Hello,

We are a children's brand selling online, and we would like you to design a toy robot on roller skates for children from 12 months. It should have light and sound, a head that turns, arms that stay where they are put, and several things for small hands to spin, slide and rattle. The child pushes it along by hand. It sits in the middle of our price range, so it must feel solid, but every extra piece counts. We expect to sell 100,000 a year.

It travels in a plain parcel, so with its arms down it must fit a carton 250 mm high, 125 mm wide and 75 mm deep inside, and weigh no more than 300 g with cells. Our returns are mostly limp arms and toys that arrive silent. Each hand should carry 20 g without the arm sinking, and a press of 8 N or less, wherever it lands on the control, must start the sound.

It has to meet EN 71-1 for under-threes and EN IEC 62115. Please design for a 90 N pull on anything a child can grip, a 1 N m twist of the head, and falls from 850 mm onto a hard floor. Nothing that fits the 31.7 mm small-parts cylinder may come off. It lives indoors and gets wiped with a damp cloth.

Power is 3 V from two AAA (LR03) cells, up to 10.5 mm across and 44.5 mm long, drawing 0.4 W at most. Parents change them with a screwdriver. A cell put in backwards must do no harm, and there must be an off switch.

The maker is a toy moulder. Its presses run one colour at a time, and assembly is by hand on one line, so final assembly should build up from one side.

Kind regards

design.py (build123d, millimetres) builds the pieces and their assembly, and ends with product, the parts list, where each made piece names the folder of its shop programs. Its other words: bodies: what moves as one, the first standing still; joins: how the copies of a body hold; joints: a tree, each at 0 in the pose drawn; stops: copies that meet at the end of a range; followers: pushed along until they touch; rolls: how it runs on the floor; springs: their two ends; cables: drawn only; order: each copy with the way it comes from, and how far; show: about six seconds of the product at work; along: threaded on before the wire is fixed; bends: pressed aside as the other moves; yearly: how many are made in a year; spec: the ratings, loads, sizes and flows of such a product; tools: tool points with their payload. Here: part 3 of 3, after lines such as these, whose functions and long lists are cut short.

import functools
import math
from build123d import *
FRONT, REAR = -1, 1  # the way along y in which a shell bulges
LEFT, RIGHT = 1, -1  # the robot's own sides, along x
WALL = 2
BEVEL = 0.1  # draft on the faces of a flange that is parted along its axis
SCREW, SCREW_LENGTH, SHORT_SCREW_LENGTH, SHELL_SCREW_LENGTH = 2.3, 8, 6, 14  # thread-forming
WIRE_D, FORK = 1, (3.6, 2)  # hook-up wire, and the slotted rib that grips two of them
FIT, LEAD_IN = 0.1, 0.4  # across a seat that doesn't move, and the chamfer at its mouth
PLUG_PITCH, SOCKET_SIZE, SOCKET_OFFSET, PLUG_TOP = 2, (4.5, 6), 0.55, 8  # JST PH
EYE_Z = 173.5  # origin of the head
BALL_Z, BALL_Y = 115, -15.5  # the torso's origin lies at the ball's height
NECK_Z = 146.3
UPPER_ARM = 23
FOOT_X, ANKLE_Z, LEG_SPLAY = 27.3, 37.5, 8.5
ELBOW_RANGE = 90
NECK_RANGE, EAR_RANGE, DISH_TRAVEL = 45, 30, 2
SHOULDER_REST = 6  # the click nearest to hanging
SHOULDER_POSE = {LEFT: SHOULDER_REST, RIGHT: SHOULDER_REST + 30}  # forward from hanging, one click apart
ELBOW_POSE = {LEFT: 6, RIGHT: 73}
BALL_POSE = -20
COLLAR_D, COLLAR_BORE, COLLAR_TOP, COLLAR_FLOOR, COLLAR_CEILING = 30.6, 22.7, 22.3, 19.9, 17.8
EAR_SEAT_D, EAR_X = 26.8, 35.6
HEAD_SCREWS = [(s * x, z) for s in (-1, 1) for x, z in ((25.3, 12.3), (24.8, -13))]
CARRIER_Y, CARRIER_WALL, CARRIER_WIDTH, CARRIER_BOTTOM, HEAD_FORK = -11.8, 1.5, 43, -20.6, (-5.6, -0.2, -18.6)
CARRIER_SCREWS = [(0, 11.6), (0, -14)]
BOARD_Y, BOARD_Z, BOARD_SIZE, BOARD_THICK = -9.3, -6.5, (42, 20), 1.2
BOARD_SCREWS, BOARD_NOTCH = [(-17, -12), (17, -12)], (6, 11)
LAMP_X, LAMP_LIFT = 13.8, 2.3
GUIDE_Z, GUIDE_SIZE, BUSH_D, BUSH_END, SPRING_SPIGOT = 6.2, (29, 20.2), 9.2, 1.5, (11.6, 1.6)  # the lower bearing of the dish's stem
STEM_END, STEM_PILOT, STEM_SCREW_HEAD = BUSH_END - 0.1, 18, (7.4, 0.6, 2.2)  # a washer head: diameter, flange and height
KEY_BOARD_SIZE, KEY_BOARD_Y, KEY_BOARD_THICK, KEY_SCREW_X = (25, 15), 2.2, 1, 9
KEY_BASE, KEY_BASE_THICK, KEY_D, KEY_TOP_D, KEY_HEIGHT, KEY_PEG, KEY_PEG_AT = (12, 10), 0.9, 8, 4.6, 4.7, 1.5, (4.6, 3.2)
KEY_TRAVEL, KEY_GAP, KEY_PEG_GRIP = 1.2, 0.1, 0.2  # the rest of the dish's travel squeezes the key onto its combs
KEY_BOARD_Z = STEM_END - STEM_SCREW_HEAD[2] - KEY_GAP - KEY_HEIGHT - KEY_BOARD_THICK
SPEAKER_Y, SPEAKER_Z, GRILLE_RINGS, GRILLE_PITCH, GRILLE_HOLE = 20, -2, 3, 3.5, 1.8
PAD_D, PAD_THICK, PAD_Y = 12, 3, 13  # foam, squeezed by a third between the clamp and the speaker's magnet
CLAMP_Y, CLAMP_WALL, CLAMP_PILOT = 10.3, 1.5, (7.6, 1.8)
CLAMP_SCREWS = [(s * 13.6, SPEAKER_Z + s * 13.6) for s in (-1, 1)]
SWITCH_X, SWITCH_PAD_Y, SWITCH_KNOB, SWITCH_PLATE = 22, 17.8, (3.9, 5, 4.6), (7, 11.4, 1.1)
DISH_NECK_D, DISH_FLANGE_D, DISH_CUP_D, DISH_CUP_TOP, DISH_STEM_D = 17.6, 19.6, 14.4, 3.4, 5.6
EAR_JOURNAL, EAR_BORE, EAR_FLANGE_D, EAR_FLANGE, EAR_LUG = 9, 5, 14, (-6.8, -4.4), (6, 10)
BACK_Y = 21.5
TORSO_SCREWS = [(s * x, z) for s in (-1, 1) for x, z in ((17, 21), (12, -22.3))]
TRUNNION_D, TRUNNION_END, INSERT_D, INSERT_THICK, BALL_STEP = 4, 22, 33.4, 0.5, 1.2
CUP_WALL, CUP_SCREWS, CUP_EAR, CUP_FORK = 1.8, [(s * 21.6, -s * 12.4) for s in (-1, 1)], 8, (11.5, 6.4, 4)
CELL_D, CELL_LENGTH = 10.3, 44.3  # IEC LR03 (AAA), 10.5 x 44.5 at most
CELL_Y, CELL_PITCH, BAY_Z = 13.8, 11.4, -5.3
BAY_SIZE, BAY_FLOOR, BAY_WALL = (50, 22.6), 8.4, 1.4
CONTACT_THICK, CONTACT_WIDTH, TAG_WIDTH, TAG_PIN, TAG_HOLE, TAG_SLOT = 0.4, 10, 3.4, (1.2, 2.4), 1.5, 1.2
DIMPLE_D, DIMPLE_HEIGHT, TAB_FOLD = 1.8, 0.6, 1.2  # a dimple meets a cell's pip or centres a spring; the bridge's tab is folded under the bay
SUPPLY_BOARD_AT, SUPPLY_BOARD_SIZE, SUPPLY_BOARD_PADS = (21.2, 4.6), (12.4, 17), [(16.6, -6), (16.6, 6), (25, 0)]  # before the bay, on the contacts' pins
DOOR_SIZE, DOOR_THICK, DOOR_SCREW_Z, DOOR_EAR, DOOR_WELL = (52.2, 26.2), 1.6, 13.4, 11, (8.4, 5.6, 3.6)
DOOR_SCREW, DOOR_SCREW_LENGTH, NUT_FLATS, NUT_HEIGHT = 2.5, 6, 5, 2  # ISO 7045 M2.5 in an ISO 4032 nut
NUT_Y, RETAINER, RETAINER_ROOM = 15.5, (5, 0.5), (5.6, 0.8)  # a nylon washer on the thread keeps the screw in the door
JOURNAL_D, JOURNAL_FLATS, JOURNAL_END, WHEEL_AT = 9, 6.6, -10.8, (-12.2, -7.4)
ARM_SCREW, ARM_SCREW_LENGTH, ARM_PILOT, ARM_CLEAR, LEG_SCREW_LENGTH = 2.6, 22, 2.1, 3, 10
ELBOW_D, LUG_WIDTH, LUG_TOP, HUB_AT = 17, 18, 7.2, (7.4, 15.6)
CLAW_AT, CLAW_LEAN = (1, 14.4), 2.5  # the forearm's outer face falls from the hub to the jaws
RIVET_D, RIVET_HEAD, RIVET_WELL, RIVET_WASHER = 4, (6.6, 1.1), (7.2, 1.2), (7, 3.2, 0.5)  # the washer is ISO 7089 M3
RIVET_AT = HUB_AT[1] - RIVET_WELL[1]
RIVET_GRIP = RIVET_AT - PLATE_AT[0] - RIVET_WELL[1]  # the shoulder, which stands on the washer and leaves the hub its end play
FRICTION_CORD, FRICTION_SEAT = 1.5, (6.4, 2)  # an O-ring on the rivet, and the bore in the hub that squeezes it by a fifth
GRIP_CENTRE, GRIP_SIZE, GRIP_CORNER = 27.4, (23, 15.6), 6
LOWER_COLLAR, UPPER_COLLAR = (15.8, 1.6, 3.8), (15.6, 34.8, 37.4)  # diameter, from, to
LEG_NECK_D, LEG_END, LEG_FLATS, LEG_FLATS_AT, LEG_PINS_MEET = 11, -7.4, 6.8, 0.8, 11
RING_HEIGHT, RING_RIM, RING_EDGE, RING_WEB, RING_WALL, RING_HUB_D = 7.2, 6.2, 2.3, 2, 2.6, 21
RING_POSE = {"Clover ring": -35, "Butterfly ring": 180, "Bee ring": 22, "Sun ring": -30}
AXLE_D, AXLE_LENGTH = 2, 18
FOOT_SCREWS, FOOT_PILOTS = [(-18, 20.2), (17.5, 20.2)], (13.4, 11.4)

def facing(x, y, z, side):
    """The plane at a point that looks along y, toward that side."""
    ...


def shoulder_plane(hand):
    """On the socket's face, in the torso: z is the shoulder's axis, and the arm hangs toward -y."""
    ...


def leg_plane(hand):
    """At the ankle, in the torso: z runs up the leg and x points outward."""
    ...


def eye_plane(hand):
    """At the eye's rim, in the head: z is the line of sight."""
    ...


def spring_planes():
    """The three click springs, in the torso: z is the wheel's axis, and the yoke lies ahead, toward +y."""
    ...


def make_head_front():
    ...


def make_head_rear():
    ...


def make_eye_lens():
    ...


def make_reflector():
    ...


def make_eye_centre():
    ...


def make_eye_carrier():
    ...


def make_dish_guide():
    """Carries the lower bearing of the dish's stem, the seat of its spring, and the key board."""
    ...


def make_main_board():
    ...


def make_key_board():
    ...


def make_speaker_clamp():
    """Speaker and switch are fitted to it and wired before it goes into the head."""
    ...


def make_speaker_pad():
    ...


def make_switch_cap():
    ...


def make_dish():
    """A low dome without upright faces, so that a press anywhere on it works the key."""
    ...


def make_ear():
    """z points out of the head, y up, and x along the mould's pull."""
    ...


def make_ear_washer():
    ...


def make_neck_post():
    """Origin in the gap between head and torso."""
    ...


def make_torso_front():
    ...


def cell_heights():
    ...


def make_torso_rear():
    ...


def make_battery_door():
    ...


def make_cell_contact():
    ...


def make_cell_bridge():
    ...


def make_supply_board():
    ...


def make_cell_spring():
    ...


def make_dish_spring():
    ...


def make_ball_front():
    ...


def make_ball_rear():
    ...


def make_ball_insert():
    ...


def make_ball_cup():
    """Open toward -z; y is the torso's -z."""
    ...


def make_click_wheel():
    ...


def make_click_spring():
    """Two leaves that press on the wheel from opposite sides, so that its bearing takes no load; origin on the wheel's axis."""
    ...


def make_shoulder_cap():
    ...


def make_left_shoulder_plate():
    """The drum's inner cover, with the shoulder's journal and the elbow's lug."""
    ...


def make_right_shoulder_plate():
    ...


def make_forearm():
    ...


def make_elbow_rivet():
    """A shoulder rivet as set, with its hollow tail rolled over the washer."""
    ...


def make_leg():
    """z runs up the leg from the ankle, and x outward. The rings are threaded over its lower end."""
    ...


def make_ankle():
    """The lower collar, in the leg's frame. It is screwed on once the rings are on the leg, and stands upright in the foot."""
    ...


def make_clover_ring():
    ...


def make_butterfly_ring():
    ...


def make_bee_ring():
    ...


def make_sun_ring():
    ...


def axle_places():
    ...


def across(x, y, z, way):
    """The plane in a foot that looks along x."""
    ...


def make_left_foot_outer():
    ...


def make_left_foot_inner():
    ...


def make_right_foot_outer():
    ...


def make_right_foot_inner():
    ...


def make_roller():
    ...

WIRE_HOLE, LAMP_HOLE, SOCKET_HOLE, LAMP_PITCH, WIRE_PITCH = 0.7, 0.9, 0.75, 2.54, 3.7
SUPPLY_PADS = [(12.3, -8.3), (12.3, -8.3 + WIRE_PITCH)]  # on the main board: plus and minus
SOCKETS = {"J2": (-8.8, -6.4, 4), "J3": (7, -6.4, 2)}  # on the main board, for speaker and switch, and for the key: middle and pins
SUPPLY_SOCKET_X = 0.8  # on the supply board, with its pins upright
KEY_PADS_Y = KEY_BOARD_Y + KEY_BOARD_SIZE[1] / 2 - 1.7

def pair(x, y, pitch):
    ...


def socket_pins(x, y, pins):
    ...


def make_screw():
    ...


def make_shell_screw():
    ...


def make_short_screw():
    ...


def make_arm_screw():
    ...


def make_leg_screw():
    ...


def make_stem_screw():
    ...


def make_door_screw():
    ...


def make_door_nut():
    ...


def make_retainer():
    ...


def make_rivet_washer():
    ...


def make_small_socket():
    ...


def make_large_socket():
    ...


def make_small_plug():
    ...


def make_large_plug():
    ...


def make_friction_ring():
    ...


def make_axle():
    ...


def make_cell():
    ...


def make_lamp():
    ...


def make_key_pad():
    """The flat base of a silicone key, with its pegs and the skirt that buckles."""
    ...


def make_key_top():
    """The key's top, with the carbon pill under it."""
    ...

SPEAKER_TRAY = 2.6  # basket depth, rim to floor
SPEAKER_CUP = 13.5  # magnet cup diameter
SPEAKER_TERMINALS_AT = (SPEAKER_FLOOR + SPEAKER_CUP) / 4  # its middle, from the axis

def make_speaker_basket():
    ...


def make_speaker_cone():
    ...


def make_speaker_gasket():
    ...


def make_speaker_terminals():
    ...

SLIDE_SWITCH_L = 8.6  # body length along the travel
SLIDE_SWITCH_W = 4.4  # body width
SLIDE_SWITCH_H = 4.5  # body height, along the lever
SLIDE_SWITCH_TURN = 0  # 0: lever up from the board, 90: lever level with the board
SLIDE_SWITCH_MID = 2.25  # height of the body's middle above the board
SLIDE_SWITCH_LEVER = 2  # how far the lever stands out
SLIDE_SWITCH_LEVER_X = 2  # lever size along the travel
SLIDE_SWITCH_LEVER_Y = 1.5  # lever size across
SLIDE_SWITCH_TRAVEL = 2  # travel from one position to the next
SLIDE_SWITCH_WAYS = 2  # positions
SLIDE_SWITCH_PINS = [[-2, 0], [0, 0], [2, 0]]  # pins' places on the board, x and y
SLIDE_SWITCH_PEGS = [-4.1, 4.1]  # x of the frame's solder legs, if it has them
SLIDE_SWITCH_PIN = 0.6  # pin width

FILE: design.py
def make_slide_switch_body():
    run = SLIDE_SWITCH_TRAVEL * (SLIDE_SWITCH_WAYS - 1)
    with BuildPart() as body:
        with Locations(Location((0, 0, SLIDE_SWITCH_MID), (SLIDE_SWITCH_TURN, 0, 0))):
            Box(SLIDE_SWITCH_L - 0.4, SLIDE_SWITCH_W - 0.4, SLIDE_SWITCH_H)  # base
            with Locations((0, 0, 0.4)):
                Box(SLIDE_SWITCH_L, SLIDE_SWITCH_W, SLIDE_SWITCH_H - 0.8)  # steel frame folded round it
            with Locations((0, 0, SLIDE_SWITCH_H / 2)):
                Box(SLIDE_SWITCH_LEVER_X + run + 0.2, SLIDE_SWITCH_LEVER_Y + 0.2, 2, mode=Mode.SUBTRACT)
        with Locations(*[(x, y, -1.2) for x, y in SLIDE_SWITCH_PINS]):
            Box(SLIDE_SWITCH_PIN, 0.4, 4)
        for x in SLIDE_SWITCH_PEGS:
            with Locations((x, 0, -1)):
                Box(0.3, 1.1, 4)
    return body.part


def make_slide_switch_lever():
    with BuildPart() as lever:  # drawn at the -x end of its travel
        with Locations(Location((-SLIDE_SWITCH_TRAVEL * (SLIDE_SWITCH_WAYS - 1) / 2, 0, SLIDE_SWITCH_MID), (SLIDE_SWITCH_TURN, 0, 0))):
            with Locations((0, 0, SLIDE_SWITCH_H / 2 - 0.95)):
                Box(SLIDE_SWITCH_LEVER_X, SLIDE_SWITCH_LEVER_Y, SLIDE_SWITCH_LEVER + 0.95, align=(Align.CENTER, Align.CENTER, Align.MIN))
    return lever.part


# ================================================================ places
HEAD, TORSO = Pos(0, 0, EYE_Z), Pos(0, 0, BALL_Z)
HANDS = (LEFT, RIGHT)
SHOULDER = {hand: TORSO * shoulder_plane(hand).location * Rot(0, 0, -hand * SHOULDER_POSE[hand]) for hand in HANDS}
ELBOW = {hand: SHOULDER[hand] * Pos(0, -UPPER_ARM) for hand in HANDS}
LEG = {hand: TORSO * leg_plane(hand).location for hand in HANDS}
FOOT = {hand: Pos(hand * FOOT_X, 0, 0) for hand in HANDS}
EYE = {hand: HEAD * eye_plane(hand).location for hand in HANDS}
EAR = {hand: HEAD * Plane((hand * EAR_X, 0, 0), (0, hand, 0), (hand, 0, 0)).location for hand in HANDS}
BALL = TORSO * Pos(0, BALL_Y) * Rot(90 + BALL_POSE, 0, 0)
BOARD = HEAD * Plane((0, BOARD_Y, BOARD_Z), (-1, 0, 0), (0, 1, 0)).location
KEY = HEAD * Pos(0, 0, KEY_BOARD_Z)
SPEAKER = HEAD * Plane((0, SPEAKER_Y, SPEAKER_Z), (-1, 0, 0), (0, 1, 0)).location
SWITCH = HEAD * Plane((SWITCH_X, CLAMP_Y + CLAMP_WALL, 0), (0, 0, 1), (0, 1, 0)).location
BAY_END = BAY_SIZE[0] / 2 - CONTACT_THICK  # the contacts' inner faces
CELL_FOOT = BAY_END - DIMPLE_HEIGHT - CELL_LENGTH
LOW_CELL, HIGH_CELL = cell_heights()
SUPPLY_BOARD = TORSO * facing(*SUPPLY_BOARD_AT, BAY_Z, FRONT).location
SUPPLY_SOCKET = SUPPLY_BOARD * Pos(SUPPLY_SOCKET_X, 0, BOARD_THICK) * Rot(0, 0, -90)
SOUND_SOCKET, KEY_SOCKET = (BOARD * Pos(x, y, BOARD_THICK) for x, y, pins in SOCKETS.values())
FLIP = Rot(180, 0, 0)


def from_behind(frame, places, y):
    return [frame * facing(x, y, z, REAR).location for x, z in places]


def in_bay(x, y, z, way):
    """A place in the cell bay whose z points along the cells."""
    return TORSO * Plane((x, y, z), (0, 0, -way), (way, 0, 0)).location


def on_leg(name, hand, level):
    return LEG[hand] * Pos(0, 0, LOWER_COLLAR[2] + BEVEL + (level + 0.5) * RING_HEIGHT) * Rot(0, 0, RING_POSE[name] + 90 - 90 * hand)


if __name__ == "__main__":
    screw, shell_screw, short_screw, arm_screw = make_screw(), make_shell_screw(), make_short_screw(), make_arm_screw()
    rivet, rivet_washer, friction_ring, washer = make_elbow_rivet(), make_rivet_washer(), make_friction_ring(), make_ear_washer()
    small_socket, small_plug, ankle, leg_screw = make_small_socket(), make_small_plug(), make_ankle(), make_leg_screw()
    lens, reflector, centre, lamp, ear = make_eye_lens(), make_reflector(), make_eye_centre(), make_lamp(), make_ear()
    cap, forearm, wheel, click_spring = make_shoulder_cap(), make_forearm(), make_click_wheel(), make_click_spring()
    leg, roller, axle, cell, contact, spring = make_leg(), make_roller(), make_axle(), make_cell(), make_cell_contact(), make_cell_spring()
    assembly = Compound(children=[
        TORSO * make_torso_front(),  # Torso front-1
        TORSO * make_torso_rear(),  # Torso rear-1
        *[at * shell_screw for at in from_behind(TORSO, TORSO_SCREWS, WALL)],  # Torso screw
        BALL * make_ball_front(),  # Ball front-1
        BALL * FLIP * make_ball_rear(),  # Ball rear-1
        BALL * Pos(0, 0, -BALL_STEP - FIT - INSERT_THICK) * make_ball_insert(),  # Ball insert-1
        TORSO * facing(0, BALL_Y, 0, REAR).location * make_ball_cup(),  # Ball cup-1
        *[at * screw for at in from_behind(TORSO, CUP_SCREWS, BALL_Y + WALL)],  # Cup screw
        *[TORSO * plane.location * click_spring for plane in spring_planes()],  # Click spring
        *[in_bay(BAY_SIZE[0] / 2, BAY_FLOOR, z, -1) * contact for z in (LOW_CELL, HIGH_CELL)],  # Cell contact
        in_bay(-BAY_SIZE[0] / 2, BAY_FLOOR, BAY_Z, 1) * make_cell_bridge(),  # Cell bridge-1
        SUPPLY_BOARD * make_supply_board(),  # Supply board-1
        SUPPLY_SOCKET * small_socket,  # Supply socket-1
        SUPPLY_SOCKET * small_plug,  # Supply plug-1
        in_bay(-BAY_END, CELL_Y, LOW_CELL, 1) * spring,  # Cell spring-1
        in_bay(BAY_END, CELL_Y, HIGH_CELL, -1) * spring,  # Cell spring-2
        in_bay(CELL_FOOT, CELL_Y, LOW_CELL, 1) * cell,  # Cell-1
        in_bay(-CELL_FOOT, CELL_Y, HIGH_CELL, -1) * cell,  # Cell-2
        TORSO * make_battery_door(),  # Battery door-1
        TORSO * facing(0, NUT_Y, DOOR_SCREW_Z, FRONT).location * make_door_nut(),  # Door nut-1
        TORSO * facing(0, BACK_Y - DOOR_WELL[2] + 1.4, DOOR_SCREW_Z, REAR).location * make_door_screw(),  # Door screw-1
        TORSO * facing(0, BACK_Y - DOOR_WELL[2] - RETAINER_ROOM[1], DOOR_SCREW_Z, REAR).location * make_retainer(),  # Retaining washer-1
        Pos(0, 0, NECK_Z) * make_neck_post(),  # Neck post-1
        HEAD * make_head_front(),  # Head front-1
        HEAD * make_head_rear(),  # Head rear-1
        *[at * shell_screw for at in from_behind(HEAD, HEAD_SCREWS, WALL)],  # Head screw
        *[EYE[hand] * lens for hand in HANDS],  # Eye lens
        *[EYE[hand] * reflector for hand in HANDS],  # Reflector
        *[EYE[hand] * centre for hand in HANDS],  # Eye centre
        HEAD * make_eye_carrier(),  # Eye carrier-1
        *[at * screw for at in from_behind(HEAD, CARRIER_SCREWS, CARRIER_Y + CARRIER_WALL)],  # Carrier screw
        BOARD * make_main_board(),  # Main board-1
        *[HEAD * facing(hand * LAMP_X, BOARD_Y - LAMP_LIFT, 0, FRONT).location * lamp for hand in HANDS],  # Lamp
        *[at * short_screw for at in from_behind(HEAD, BOARD_SCREWS, BOARD_Y + BOARD_THICK)],  # Board screw
        SOUND_SOCKET * make_large_socket(),  # Sound socket-1
        SOUND_SOCKET * make_large_plug(),  # Sound plug-1
        KEY_SOCKET * small_socket,  # Key socket-1
        KEY_SOCKET * small_plug,  # Key plug-1
        HEAD * make_dish_guide(),  # Dish guide-1
        *[KEY * Pos(hand * KEY_SCREW_X, 0, 0) * FLIP * short_screw for hand in HANDS],  # Key screw
        KEY * make_key_board(),  # Key board-1
        KEY * Pos(0, 0, KEY_BOARD_THICK) * make_key_pad(),  # Key pad-1
        KEY * Pos(0, 0, KEY_BOARD_THICK) * make_key_top(),  # Key top-1
        SPEAKER * make_speaker_basket(),  # Speaker basket-1
        SPEAKER * make_speaker_cone(),  # Speaker cone-1
        SPEAKER * make_speaker_gasket(),  # Speaker gasket-1

        SPEAKER * make_speaker_terminals(),  # Speaker terminals-1
        SWITCH * make_slide_switch_body(),  # Switch body-1
        SWITCH * make_slide_switch_lever(),  # Switch lever-1
        HEAD * facing(SWITCH_X, SWITCH_PAD_Y - 0.2, -SLIDE_SWITCH_TRAVEL / 2, REAR).location * make_switch_cap(),  # Switch cap-1
        HEAD * make_speaker_clamp(),  # Speaker clamp-1
        HEAD * facing(0, PAD_Y, SPEAKER_Z, REAR).location * make_speaker_pad(),  # Speaker pad-1
        *[HEAD * facing(x, CLAMP_Y, z, FRONT).location * screw for x, z in CLAMP_SCREWS],  # Clamp screw
        HEAD * Pos(0, 0, COLLAR_FLOOR) * make_dish(),  # Dish-1
        HEAD * Pos(0, 0, STEM_END) * FLIP * make_stem_screw(),  # Stem screw-1
        HEAD * Pos(0, 0, GUIDE_Z + WALL) * make_dish_spring(),  # Dish spring-1
        *[EAR[hand] * ear for hand in HANDS],  # Ear
        *[EAR[hand] * Pos(0, 0, EAR_FLANGE[1]) * washer for hand in HANDS],  # Ear washer
        SHOULDER[LEFT] * make_left_shoulder_plate(),  # Left shoulder plate-1
        SHOULDER[RIGHT] * make_right_shoulder_plate(),  # Right shoulder plate-1
        *[SHOULDER[hand] * cap for hand in HANDS],  # Shoulder cap
        *[SHOULDER[hand] * Rot(0, 0, hand * SHOULDER_REST) * wheel for hand in HANDS],  # Click wheel
        *[SHOULDER[hand] * Pos(0, 0, WHEEL_AT[0]) * FLIP * arm_screw for hand in HANDS],  # Arm screw
        *[ELBOW[hand] * Rot(0, 0, -hand * ELBOW_POSE[hand]) * forearm for hand in HANDS],  # Forearm
        *[ELBOW[hand] * Pos(0, 0, HUB_AT[0] + FRICTION_SEAT[1] - FRICTION_CORD / 2) * friction_ring for hand in HANDS],  # Friction ring
        *[ELBOW[hand] * Pos(0, 0, RIVET_AT) * rivet for hand in HANDS],  # Elbow rivet
        *[ELBOW[hand] * Pos(0, 0, RIVET_AT - RIVET_GRIP) * FLIP * rivet_washer for hand in HANDS],  # Rivet washer
        *[LEG[hand] * leg for hand in HANDS],  # Leg
        *[LEG[hand] * ankle for hand in HANDS],  # Ankle
        *[LEG[hand] * Pos(0, 0, LEG_END - WALL) * FLIP * leg_screw for hand in HANDS],  # Leg screw
        on_leg("Clover ring", LEFT, 0) * make_clover_ring(),  # Clover ring-1
        on_leg("Butterfly ring", LEFT, 1) * make_butterfly_ring(),  # Butterfly ring-1
        on_leg("Bee ring", RIGHT, 0) * make_bee_ring(),  # Bee ring-1
        on_leg("Sun ring", RIGHT, 1) * make_sun_ring(),  # Sun ring-1
        FOOT[LEFT] * make_left_foot_outer(),  # Left foot outer-1
        FOOT[LEFT] * make_left_foot_inner(),  # Left foot inner-1
        FOOT[RIGHT] * make_right_foot_outer(),  # Right foot outer-1
        FOOT[RIGHT] * make_right_foot_inner(),  # Right foot inner-1
        *[FOOT[hand] * across(WALL, y, z, -hand).location * screw for hand in HANDS for y, z in FOOT_SCREWS],  # Foot screw
        *[FOOT[hand] * across(0, y, z, 1).location * roller for hand in HANDS for y, z in axle_places()],  # Roller
        *[FOOT[hand] * across(-AXLE_LENGTH / 2, y, z, 1).location * axle for hand in HANDS for y, z in axle_places()],  # Axle
    ])

RED, LIME, WHITE, PLAIN = "#e0202c plastic", "#8cc832 plastic", "#f4f4f6 plastic", "#e6e2d4 plastic"
MADE = {
    "Torso front": ("ABS", RED), "Torso rear": ("ABS", RED), "Battery door": ("ABS", RED), "Ball cup": ("ABS", RED),
    "Ball front": ("ABS", "clear"), "Ball rear": ("ABS", "clear"), "Ball insert": ("card", "grey"),
    "Click spring": ("acetal (POM)", PLAIN), "Click wheel": ("PA6", PLAIN), "Neck post": ("PA6", PLAIN),
    "Cell contact": ("steel DC01", "nickel"), "Cell bridge": ("steel DC01", "nickel"), "Cell spring": ("spring steel", "nickel"), "Supply board": ("FR4", "green"),
    "Head front": ("ABS", RED), "Head rear": ("ABS", RED), "Eye lens": ("PC", "clear"), "Reflector": ("ABS", "chrome"), "Eye centre": ("PC", "#6cd41e plastic"),
    "Eye carrier": ("ABS", PLAIN), "Main board": ("FR4", "green"), "Key board": ("FR4", "green"), "Speaker clamp": ("ABS", PLAIN), "Switch cap": ("ABS", WHITE),
    "Dish": ("ABS", WHITE), "Dish spring": ("stainless steel 304", "stainless steel"), "Ear": ("PC", WHITE), "Ear washer": ("foam", "black foam"), "Speaker pad": ("foam", "black foam"),
    "Left shoulder plate": ("ABS", LIME), "Right shoulder plate": ("ABS", LIME), "Shoulder cap": ("ABS", LIME), "Forearm": ("ABS", LIME), "Leg": ("acetal (POM)", WHITE),
    "Dish guide": ("acetal (POM)", PLAIN), "Ankle": ("acetal (POM)", WHITE), "Elbow rivet": ("cold-heading steel C10C", "nickel"),
    "Clover ring": ("PP", "#28a89c plastic"), "Butterfly ring": ("PP", RED), "Bee ring": ("PP", "#1e5ab4 plastic"), "Sun ring": ("PP", "#fcc81e plastic"),
    "Left foot outer": ("ABS", LIME), "Left foot inner": ("ABS", LIME), "Right foot outer": ("ABS", LIME), "Right foot inner": ("ABS", LIME), "Roller": ("acetal (POM)", WHITE),
}
SPEAKER_NAME, SWITCH_NAME = "small loudspeaker 28 x 5, 8 ohm, 0.5 W", "slide switch SPDT, 8.6 x 4.4, 2 mm travel, lever 2"
KEY_NAME = "conductive rubber key switch with carbon pill, 1.2 mm travel, 1.5 N"
PLUGS = (("Supply", 2), ("Sound", 4), ("Key", 2))
BOUGHT = {
    **{f"{name} screw": {"bought": f"TAPPING {SCREW}x{SCREW_LENGTH}"} for name in ("Carrier", "Clamp", "Cup", "Foot")},
    **{f"{name} screw": {"bought": f"TAPPING {SCREW}x{SHELL_SCREW_LENGTH}"} for name in ("Torso", "Head")},
    **{f"{name} screw": {"bought": f"TAPPING {SCREW}x{SHORT_SCREW_LENGTH}"} for name in ("Board", "Key")},
    "Stem screw": {"bought": f"washer-head screw for plastics, {SCREW} x {SCREW_LENGTH}", "material": "zinc steel", "finish": "zinc steel", "grams": 0.55,
                   "threads": [{"male": True, "d": SCREW, "pitch": -1, "from": [0, 0, 0], "to": [0, 0, -SCREW_LENGTH]}]},
    "Leg screw": {"bought": f"TAPPING {ARM_SCREW}x{LEG_SCREW_LENGTH}"},
    "Arm screw": {"bought": f"TAPPING {ARM_SCREW}x{ARM_SCREW_LENGTH}"},
    "Door screw": {"bought": f"ISO7045 M{DOOR_SCREW}x{DOOR_SCREW_LENGTH}"},
    "Door nut": {"bought": f"ISO4032 M{DOOR_SCREW}"},
    "Retaining washer": {"bought": "nylon retaining washer for M2.5 captive screws, 5 x 0.5", "material": "nylon", "finish": "white plastic", "grams": 0.01,
                         "threads": [{"male": False, "d": DOOR_SCREW, "pitch": 0.45, "from": [0, 0, 0], "to": [0, 0, RETAINER[1]]}]},
    "Rivet washer": {"bought": "ISO7089 M3"},
    **{f"{name} socket": {"bought": f"keyed board socket JST B{pins}B-PH-K, {pins} pins, 2 A", "material": "nylon", "finish": "white plastic", "grams": 0.06 * pins} for name, pins in PLUGS},
    **{f"{name} plug": {"bought": f"keyed plug JST PHR-{pins} with crimp contacts, 2 A", "material": "nylon", "finish": "white plastic", "grams": 0.07 * pins} for name, pins in PLUGS},
    "Friction ring": {"bought": f"ORING {RIVET_D}x{FRICTION_CORD}"},
    "Axle": {"bought": f"ISO2338 {AXLE_D}x{AXLE_LENGTH}"},
    "Cell": {"bought": "CELL AAA"},
    "Lamp": {"bought": "LED 3"},
    "Key pad": {"bought": KEY_NAME, "material": "silicone", "finish": "grey rubber", "grams": 0.2},
    "Key top": {"bought": KEY_NAME, "material": "silicone", "finish": "grey rubber", "grams": 0.07},
    "Speaker basket": {"bought": SPEAKER_NAME, "material": "zinc steel", "finish": "zinc steel", "grams": 5.2},
    "Speaker cone": {"bought": SPEAKER_NAME, "material": "paper or polyester film", "finish": "black", "grams": 0.16, "flexible": True},
    "Speaker gasket": {"bought": SPEAKER_NAME, "material": "grey board", "finish": "grey", "grams": 0.08},
    "Speaker terminals": {"bought": SPEAKER_NAME, "material": "epoxy board with solder pads", "finish": "green", "grams": 0.03},
    "Switch body": {"bought": SWITCH_NAME, "material": "zinc steel", "finish": "zinc steel", "grams": 0.37},
    "Switch lever": {"bought": SWITCH_NAME, "material": "pom", "finish": "black plastic", "grams": 0.04},
}
PIECES = {name: {"folder": name.lower().replace(" ", "_"), "material": material, "finish": finish} for name, (material, finish) in MADE.items()} | BOUGHT
PIECES["Click spring"]["flexible"] = True
PIECES["Cell bridge"]["set"] = PIECES["Elbow rivet"]["set"] = True
# The click springs are drawn unspread and the O-rings, foam and key pegs unsqueezed, into what they press on


def copies(name, count):
    return [f"{name}-{k + 1}" for k in range(count)]


def point(frame, x=0, y=0, z=0):
    return [round(v, 3) for v in (frame * Pos(x, y, z)).position]


def way(frame, x=0, y=0, z=1):
    return [round(v, 5) for v in (frame * Pos(x, y, z)).position - frame.position]


def put(names, direction=None, travel=40):
    step = {"put": [names] if isinstance(names, str) else names}
    return step | {"from": direction, "travel": travel} if direction else step


BEHIND, AHEAD, ABOVE, BELOW = [0, 1, 0], [0, -1, 0], [0, 0, 1], [0, 0, -1]
SIDES = ((LEFT, "left", 1), (RIGHT, "right", 2))
RINGS = {LEFT: ("Clover ring", "Butterfly ring"), RIGHT: ("Bee ring", "Sun ring")}  # lower, upper
RING_SLIDE = UPPER_COLLAR[1] - LOWER_COLLAR[2] - 2 * (RING_HEIGHT + BEVEL)
SHOULDER_RANGE = 135  # each way from hanging. The shoulders click round without a lug: the straight arm stops on the head, and a bent one sooner
PULL_TEST = 90  # N for 10 s, on all that a child can grip: nothing may come off
SPEAKER_PARTS = ["Speaker basket-1", "Speaker cone-1", "Speaker gasket-1", "Speaker terminals-1"]

BODIES = {
    "torso": ["Torso front-1"],
    "head": ["Head front-1", "Head rear-1", "Neck post-1", "Eye carrier-1", "Main board-1", "Key board-1", "Key pad-1", "Speaker clamp-1", "Speaker pad-1", "Switch body-1", "Dish spring-1",
             "Dish guide-1", "Sound socket-1", "Sound plug-1", "Key socket-1", "Key plug-1",
             *SPEAKER_PARTS, *copies("Head screw", 4), *(c for name in ("Eye lens", "Reflector", "Eye centre", "Lamp", "Carrier screw", "Board screw", "Key screw", "Clamp screw") for c in copies(name, 2))],
    "dish": ["Dish-1", "Stem screw-1"],
    "key": ["Key top-1"],
    "switch": ["Switch lever-1", "Switch cap-1"],
    "ball": ["Ball front-1", "Ball rear-1", "Ball insert-1"],
}
JOINTS = [
    {"name": "neck", "type": "hinge", "on": "torso", "moves": "head", "at": [0, 0, NECK_Z], "axis": ABOVE, "range": [-NECK_RANGE, NECK_RANGE], "holds_by": ["Click spring-1", "Neck post-1"]},
    {"name": "dish", "type": "turn-slide", "on": "head", "moves": "dish", "at": point(HEAD, z=COLLAR_FLOOR), "axis": [0, 0, -1], "range": [0, DISH_TRAVEL]},
    {"name": "key", "type": "slide", "on": "head", "moves": "key", "at": point(KEY, z=KEY_BOARD_THICK + KEY_HEIGHT), "axis": [0, 0, -1], "range": [0, DISH_TRAVEL - KEY_GAP]},  # past its own travel the rubber is squeezed
    {"name": "switch", "type": "slide", "on": "head", "moves": "switch", "at": point(SWITCH, z=SLIDE_SWITCH_MID), "axis": ABOVE, "range": [0, SLIDE_SWITCH_TRAVEL], "holds_by": ["Switch lever-1", "Switch body-1"]},
    {"name": "ball", "type": "hinge", "on": "torso", "moves": "ball", "at": point(BALL), "axis": [1, 0, 0]},
]
STOPS = [
    *({"joint": "neck", "at": end, "between": ["Neck post-1", "Torso front-1"]} for end in (-NECK_RANGE, NECK_RANGE)),
    *({"joint": "dish.slide", "at": end, "between": ["Dish-1", "Head front-1"]} for end in (0, DISH_TRAVEL)),
    *({"joint": "switch", "at": end, "between": ["Switch lever-1", "Switch body-1"]} for end in (0, SLIDE_SWITCH_TRAVEL)),
]
JOINS = [
    ["Ball front-1", "Ball rear-1", "weld"], *([lens, "Head front-1", "glue"] for lens in copies("Eye lens", 2)),  # by ultrasound, and with solvent
    ["Speaker pad-1", "Speaker clamp-1", "glue"], ["Speaker pad-1", "Speaker basket-1", "glue"],  # self-adhesive on both sides
    ["Switch body-1", "Speaker clamp-1", "press"], ["Switch cap-1", "Switch lever-1", "press"],  # light fits, which need only hold until the head's back shuts these in
    ["Door nut-1", "Torso rear-1", "press"], ["Key pad-1", "Key board-1", "press"],  # light fits, which need only hold until the ball's cup and the dish's stem shut these in
    ["Cell bridge-1", "Torso rear-1", "stake"],  # its tab is folded over, not upset
    ["Cell spring-1", "Cell bridge-1", "solder"], ["Cell spring-2", "Cell contact-2", "solder"], *([contact, "Supply board-1", "solder"] for contact in copies("Cell contact", 2)),
    ["Supply socket-1", "Supply board-1", "solder"], ["Sound socket-1", "Main board-1", "solder"], ["Key socket-1", "Main board-1", "solder"],
    *([f"{name} plug-1", f"{name} socket-1", "press"] for name, pins in PLUGS),
    *([lamp, "Main board-1", "solder"] for lamp in copies("Lamp", 2)),
]
WHEELS, LIMB_STEPS = [], []
for hand, side, n in SIDES:
    plate, forward = f"{side.title()} shoulder plate-1", way(SHOULDER[hand], z=-hand)
    outer, inner, (lower, upper) = f"{side.title()} foot outer-1", f"{side.title()} foot inner-1", RINGS[hand]
    elbow, shoulder = [-ELBOW_POSE[hand], ELBOW_RANGE - ELBOW_POSE[hand]], [s * SHOULDER_RANGE - SHOULDER_POSE[hand] for s in (-1, 1)]
    BODIES |= {f"{side} ear": [f"Ear-{n}", f"Ear washer-{n}"], f"{side} forearm": [f"Forearm-{n}"], lower.lower(): [f"{lower}-1"], upper.lower(): [f"{upper}-1"],
               f"{side} upper arm": [plate, *(f"{name}-{n}" for name in ("Shoulder cap", "Click wheel", "Arm screw", "Friction ring", "Elbow rivet", "Rivet washer"))]}
    JOINTS += [
        {"name": f"{side} ear", "type": "hinge", "on": "head", "moves": f"{side} ear", "at": point(EAR[hand]), "axis": [1, 0, 0], "range": [-EAR_RANGE, EAR_RANGE], "holds_by": [f"Ear washer-{n}", "Head rear-1"]},
        {"name": f"{side} shoulder", "type": "hinge", "on": "torso", "moves": f"{side} upper arm", "at": point(SHOULDER[hand]), "axis": forward, "range": shoulder,
         "after": {f"{side} elbow": elbow[0]}, "holds_by": [f"Click spring-{n + 1}", f"Click wheel-{n}"]},
        {"name": f"{side} elbow", "type": "hinge", "on": f"{side} upper arm", "moves": f"{side} forearm", "at": point(ELBOW[hand], z=LUG_TOP), "axis": forward, "range": elbow,
         "holds_by": [f"Friction ring-{n}", f"Forearm-{n}"]},
        *({"name": name.lower(), "type": "turn-slide", "on": "torso", "moves": name.lower(), "at": point(on_leg(name, hand, level)), "axis": way(LEG[hand]), "range": [0, RING_SLIDE],
           "slack": True, "holds_by": "hand"} | ({} if level else {"after": {f"{upper.lower()}.slide": RING_SLIDE}}) for level, name in enumerate(RINGS[hand])),
    ]
    STOPS += [
        *({"joint": f"{side} ear", "at": end, "between": [f"Ear-{n}", shell]} for end, shell in ((-EAR_RANGE, "Head front-1"), (EAR_RANGE, "Head rear-1"))),
        *({"joint": f"{side} shoulder", "at": end, "between": [f"Forearm-{n}", shell]} for end, shell in zip(shoulder, ("Head rear-1", "Head front-1"))),
        *({"joint": f"{side} elbow", "at": end, "between": [f"Forearm-{n}", plate]} for end in elbow),
    ]
    rollers = [f"Roller-{2 * n - 1}", f"Roller-{2 * n}"]
    for roller_copy, name, (y, z) in zip(rollers, (f"{side} toe roller", f"{side} heel roller"), axle_places()):
        BODIES[name] = [roller_copy]
        JOINTS.append({"name": name, "type": "hinge", "on": "torso", "moves": name, "at": [hand * FOOT_X, y, z], "axis": [1, 0, 0]})
        WHEELS.append([name, roller_copy])
    out, inward, medial = way(SHOULDER[hand]), way(SHOULDER[hand], z=-1), [-hand, 0, 0]
    below = way(LEG[hand], z=-1)
    JOINS += [[f"Ear washer-{n}", f"Ear-{n}", "glue"], [f"Elbow rivet-{n}", plate, "press"], [f"Elbow rivet-{n}", f"Rivet washer-{n}", "stake"]]  # the foam is self-adhesive
    LIMB_STEPS += [
        {"group": f"{side} ear", "steps": [put(f"Ear-{n}"), put(f"Ear washer-{n}", BELOW)]},
        {"group": f"{side} forearm", "steps": [put(f"Forearm-{n}"), put(f"Friction ring-{n}", inward)]},
        {"group": f"{side} arm", "steps": [put(plate), put(f"@{side} forearm", out), put(f"Rivet washer-{n}", inward), put(f"Elbow rivet-{n}", out), put(f"Shoulder cap-{n}", out),
                                           put(f"Click wheel-{n}", inward), put(f"Arm screw-{n}", inward)]},
        {"group": f"{side} shin", "steps": [put(f"Leg-{n}"), put(f"{upper}-1", below), put(f"{lower}-1", below), put(f"Ankle-{n}", below), put(f"Leg screw-{n}", below)]},
        {"group": f"{side} leg", "steps": [put(outer), put([f"Axle-{2 * n - 1}", f"Axle-{2 * n}"], medial), put(rollers, medial), put(f"@{side} shin", medial), put(inner, medial),
                                           put([f"Foot screw-{2 * n - 1}", f"Foot screw-{2 * n}"], medial)]},
    ]

ORDER = [
    {"group": "ball", "steps": [put("Ball rear-1"), put("Ball insert-1", way(BALL)), put("Ball front-1", way(BALL))]},
    *LIMB_STEPS,
    {"group": "board", "steps": [put("Main board-1"), put(copies("Lamp", 2), AHEAD), put(["Sound socket-1", "Key socket-1"], BEHIND)]},
    {"group": "key", "steps": [put("Key board-1"), put(["Key pad-1", "Key top-1"], ABOVE)]},
    {"group": "dish", "steps": [put("Dish-1"), put("Dish spring-1", BELOW), put("Dish guide-1", BELOW), put("Stem screw-1", BELOW),  # the screw holds the spring squeezed
                                put("@key", BELOW), put(copies("Key screw", 2), BELOW)]},
    {"group": "clamp", "steps": [put("Speaker clamp-1"), put("Speaker pad-1", BEHIND), put(SPEAKER_PARTS, BEHIND), put(["Switch body-1", "Switch lever-1"], BEHIND), put("Switch cap-1", BEHIND)]},
    {"group": "back of head", "steps": [put("Head rear-1"), put("@clamp", AHEAD), put(copies("Clamp screw", 2), AHEAD)]},
    {"group": "head", "steps": [put("Head front-1"), *(put(f"{name}-{n}", way(EYE[hand], z=-1), 30) for hand, side, n in SIDES for name in ("Eye lens", "Reflector", "Eye centre")),
                                put("Eye carrier-1", BEHIND), put(copies("Carrier screw", 2), BEHIND), put("@board", BEHIND), put(copies("Board screw", 2), BEHIND), put("@dish", BEHIND),
                                put("Key plug-1", BEHIND), put("@left ear", BEHIND), put("@right ear", BEHIND), put("Neck post-1", BEHIND),  # the supply plug is passed through the post
                                put("Sound plug-1", BEHIND), put("@back of head", BEHIND), put(copies("Head screw", 4), BEHIND)]},
    {"group": "bridge", "steps": [put("Cell bridge-1"), put("Cell spring-1", [1, 0, 0])]},
    {"group": "minus contact", "steps": [put("Cell contact-2"), put("Cell spring-2", [-1, 0, 0])]},
    {"group": "supply board", "steps": [put("Supply board-1"), put("Supply socket-1", AHEAD)]},
    {"group": "back", "steps": [put("Torso rear-1"), put("Door nut-1", AHEAD), put("Cell contact-1", BEHIND), put("@minus contact", BEHIND), put("@bridge", BEHIND),
                                put("@supply board", AHEAD), put("Supply plug-1", AHEAD)]},  # the head's lead is plugged in as the back is brought up
    put("Torso front-1"), put("@ball", BEHIND, 50), put(copies("Click spring", 3), BEHIND), put("Ball cup-1", BEHIND), put(copies("Cup screw", 2), BEHIND),
    *(put(f"@{name}", BEHIND, 90) for name in ("left leg", "right leg", "head", "left arm", "right arm")),
    put("@back", BEHIND), put(copies("Torso screw", 4), BEHIND), put(copies("Cell", 2), BEHIND), put("Retaining washer-1", BEHIND),
    put("Battery door-1") | {"path": [[0, 1, 2.6], [0, 20, 0]], "turn": {"at": point(TORSO, 0, BACK_Y, BAY_Z - DOOR_SIZE[1] / 2), "axis": [-1, 0, 0], "angle": 20}},
    put("Door screw-1", BEHIND),
]


def wire(colour, *stations):
    """28 AWG hook-up wire through (body, place, direction)."""
    return {"d": WIRE_D, "finish": f"{colour} plastic", "through": [list(station) for station in stations]}


def in_plug(at, pins, k):
    return point(at, *socket_pins(0, 0, pins)[k], PLUG_TOP)


def supply_lead(k):
    """From the main board through the carrier's fork, down the neck post, through the cup's fork, and round a service loop to its plug: 0 is plus, 1 minus."""
    apart, (head_x, head_y, head_z), (torso_x, torso_y, torso_z) = (k - 0.5) * 1.2 * WIRE_D, HEAD_FORK, CUP_FORK
    drop = [("head", point(HEAD, -13.2, -2.6, -14.8), [0, 0.3, -1])] if k else []
    return [("head", point(BOARD, *SUPPLY_PADS[k], BOARD_THICK), BEHIND), *drop,
            *(("head", point(HEAD, head_x + s * FORK[1] / 2, head_y + (k - 2) * WIRE_D, head_z), [1, 0, 0]) for s in (-1, 1)),
            ("head", [0, apart, NECK_Z + 3], BELOW), ("torso", [1, apart, NECK_Z - 9], BELOW), ("torso", point(TORSO, 6.5, 2.5 + apart, 16.5), [0.75, 0.35, -0.55]),
            *(("torso", point(TORSO, torso_x, torso_y + (k - 2) * WIRE_D, z), BELOW) for z in (torso_z + FORK[1] / 2, torso_z - FORK[1] / 2, -9)),
            ("torso", point(TORSO, 20, -1 + apart, -17), [0.8, -0.6, 0]), ("torso", point(TORSO, 29 + apart, -6, -12), [0.1, -0.3, 0.95]),
            ("torso", point(TORSO, 26, -10.5, -6 - 1.5 * apart), [-0.9, -0.1, 0.4]), ("torso", in_plug(SUPPLY_SOCKET, 2, k), BEHIND)]


def sound_lead(k, *ends):
    """From the large plug round a loop that lets the head's back lie open beside its front."""
    y = 7.6 - 1.1 * k
    loop = [(-1, -18.6, [-1, 0, -0.2]), (-14, -19.2, [-1, 0, 0]), (-18.6, -14.6, ABOVE), (-14, -10.4, [1, 0, 0]), (-6.5, -14.4 - 1.4 * (k % 2), [1, 0, -0.2])]
    return [("head", in_plug(SOUND_SOCKET, 4, k), BEHIND), *(("head", point(HEAD, x, y, z), direction) for x, z, direction in loop), *(("head", *end) for end in ends)]


def speaker_terminal(s, before=0):
    return point(SPEAKER, s * SPEAKER_CUP * 0.1, -SPEAKER_TERMINALS_AT, -SPEAKER_TRAY - 1.3 - before)


def switch_pin(k):
    return point(SWITCH, SLIDE_SWITCH_PINS[k][0], 0, -3.2)


# One rail: 3 V from two AAA cells, 0.3 A at most. Both contacts are soldered into the supply board, where plus passes a resettable fuse; the supply plug takes it
# through the neck to J1 on the main board. The sound plug (J2) leads plus to the slide switch and back, and on through the speaker to a 4.7 ohm resistor and the chip's transistor.
# The key plug (J3) takes the key to the chip's input, which a resistor pulls up. The chip lights the two lamps on the board.
CABLES = [
    wire("red", *supply_lead(0)),
    wire("black", *supply_lead(1)),
    *(wire("white", *sound_lead(k, (speaker_terminal(s, 5), BEHIND), (speaker_terminal(s), BEHIND))) for k, s in ((0, 1), (2, -1))),
    *(wire("red", *sound_lead(k, (point(HEAD, 9, 7.6 - 1.1 * k, -10.5), [1, 0, 0.4]), (point(HEAD, 18, 5 - pin, 2 * pin - 6), [0.6, -0.1, 0.8]), (switch_pin(pin), BEHIND))) for k, pin in ((1, 1), (3, 2))),
    *(wire("yellow", ("head", point(KEY, *pair(0, KEY_PADS_Y, WIRE_PITCH)[1 - k]), BELOW), ("head", in_plug(KEY_SOCKET, 2, k), AHEAD)) for k in (0, 1)),
]

product = {
    "name": "Toddler light-and-sound robot on roller skates",
    "yearly": 100000,
    "pieces": PIECES,
    "bodies": BODIES,
    "joins": JOINS,
    "joints": JOINTS,
    "stops": STOPS,
    "bends": [["Click spring-1", "Neck post-1"], ["Click spring-2", "Click wheel-1"], ["Click spring-3", "Click wheel-2"]],
    "followers": [{"joint": "key", "between": ["Key top-1", "Stem screw-1"], "toward": -1}],
    "springs": [{"copy": "Dish spring-1", "from": ["head", point(HEAD, z=GUIDE_Z + WALL)], "to": ["dish", point(HEAD, z=COLLAR_FLOOR + DISH_CUP_TOP)]}],
    "rolls": {"along": AHEAD, "wheels": WHEELS},
    "cables": CABLES,
    "tools": [{"on": f"Forearm-{n}", "at": point(ELBOW[hand] * Rot(0, 0, -hand * ELBOW_POSE[hand]), 0, -GRIP_CENTRE, sum(CLAW_AT) / 2), "payload_kg": 0.02} for hand, side, n in SIDES],
    "order": ORDER,
    "show": [
        {"move": {"switch": SLIDE_SWITCH_TRAVEL}, "seconds": 0.3},
        {"move": {"dish.slide": DISH_TRAVEL}, "light": True, "seconds": 0.4},
        {"move": {"dish.slide": 0, "dish.turn": 180, "neck": 30, "left shoulder": 60, "left elbow": 45, "right shoulder": -60, "right elbow": -50, "ball": 360, "left ear": 25, "right ear": -25}, "seconds": 1.6},
        {"move": {"roll": 90, "neck": -30, "left shoulder": -30, "right shoulder": 30, "right elbow": 0, "ball": 720, "sun ring.slide": 15, "sun ring.turn": 120, "butterfly ring.slide": 15,
                  "butterfly ring.turn": -120, "left ear": -25, "right ear": 25}, "seconds": 2},
        {"move": {"roll": 0, "neck": 0, "dish.turn": 360, "left shoulder": 0, "left elbow": 0, "right shoulder": 0, "sun ring.slide": 0, "butterfly ring.slide": 0, "bee ring.turn": 90,
                  "clover ring.turn": -90, "left ear": 0, "right ear": 0}, "seconds": 1.7},
    ],
    "spec": {"size": [None, None, 201], "grams": 290, "volts": 3, "watts": 0.4,
             "work": [{"drive": "dish.slide", "by": "finger", "out": "key", "travel": KEY_TRAVEL, "newtons": 1.5}],
             "loads": [{"on": name, "newtons": PULL_TEST, "way": direction} for name, direction in
                       (("Forearm-1", BELOW), ("Forearm-1", way(SHOULDER[LEFT])), ("Ear-1", [1, 0, 0]), ("Dish-1", ABOVE), ("Left foot outer-1", BELOW), ("Left foot outer-1", [1, 0, 0]))]},
}
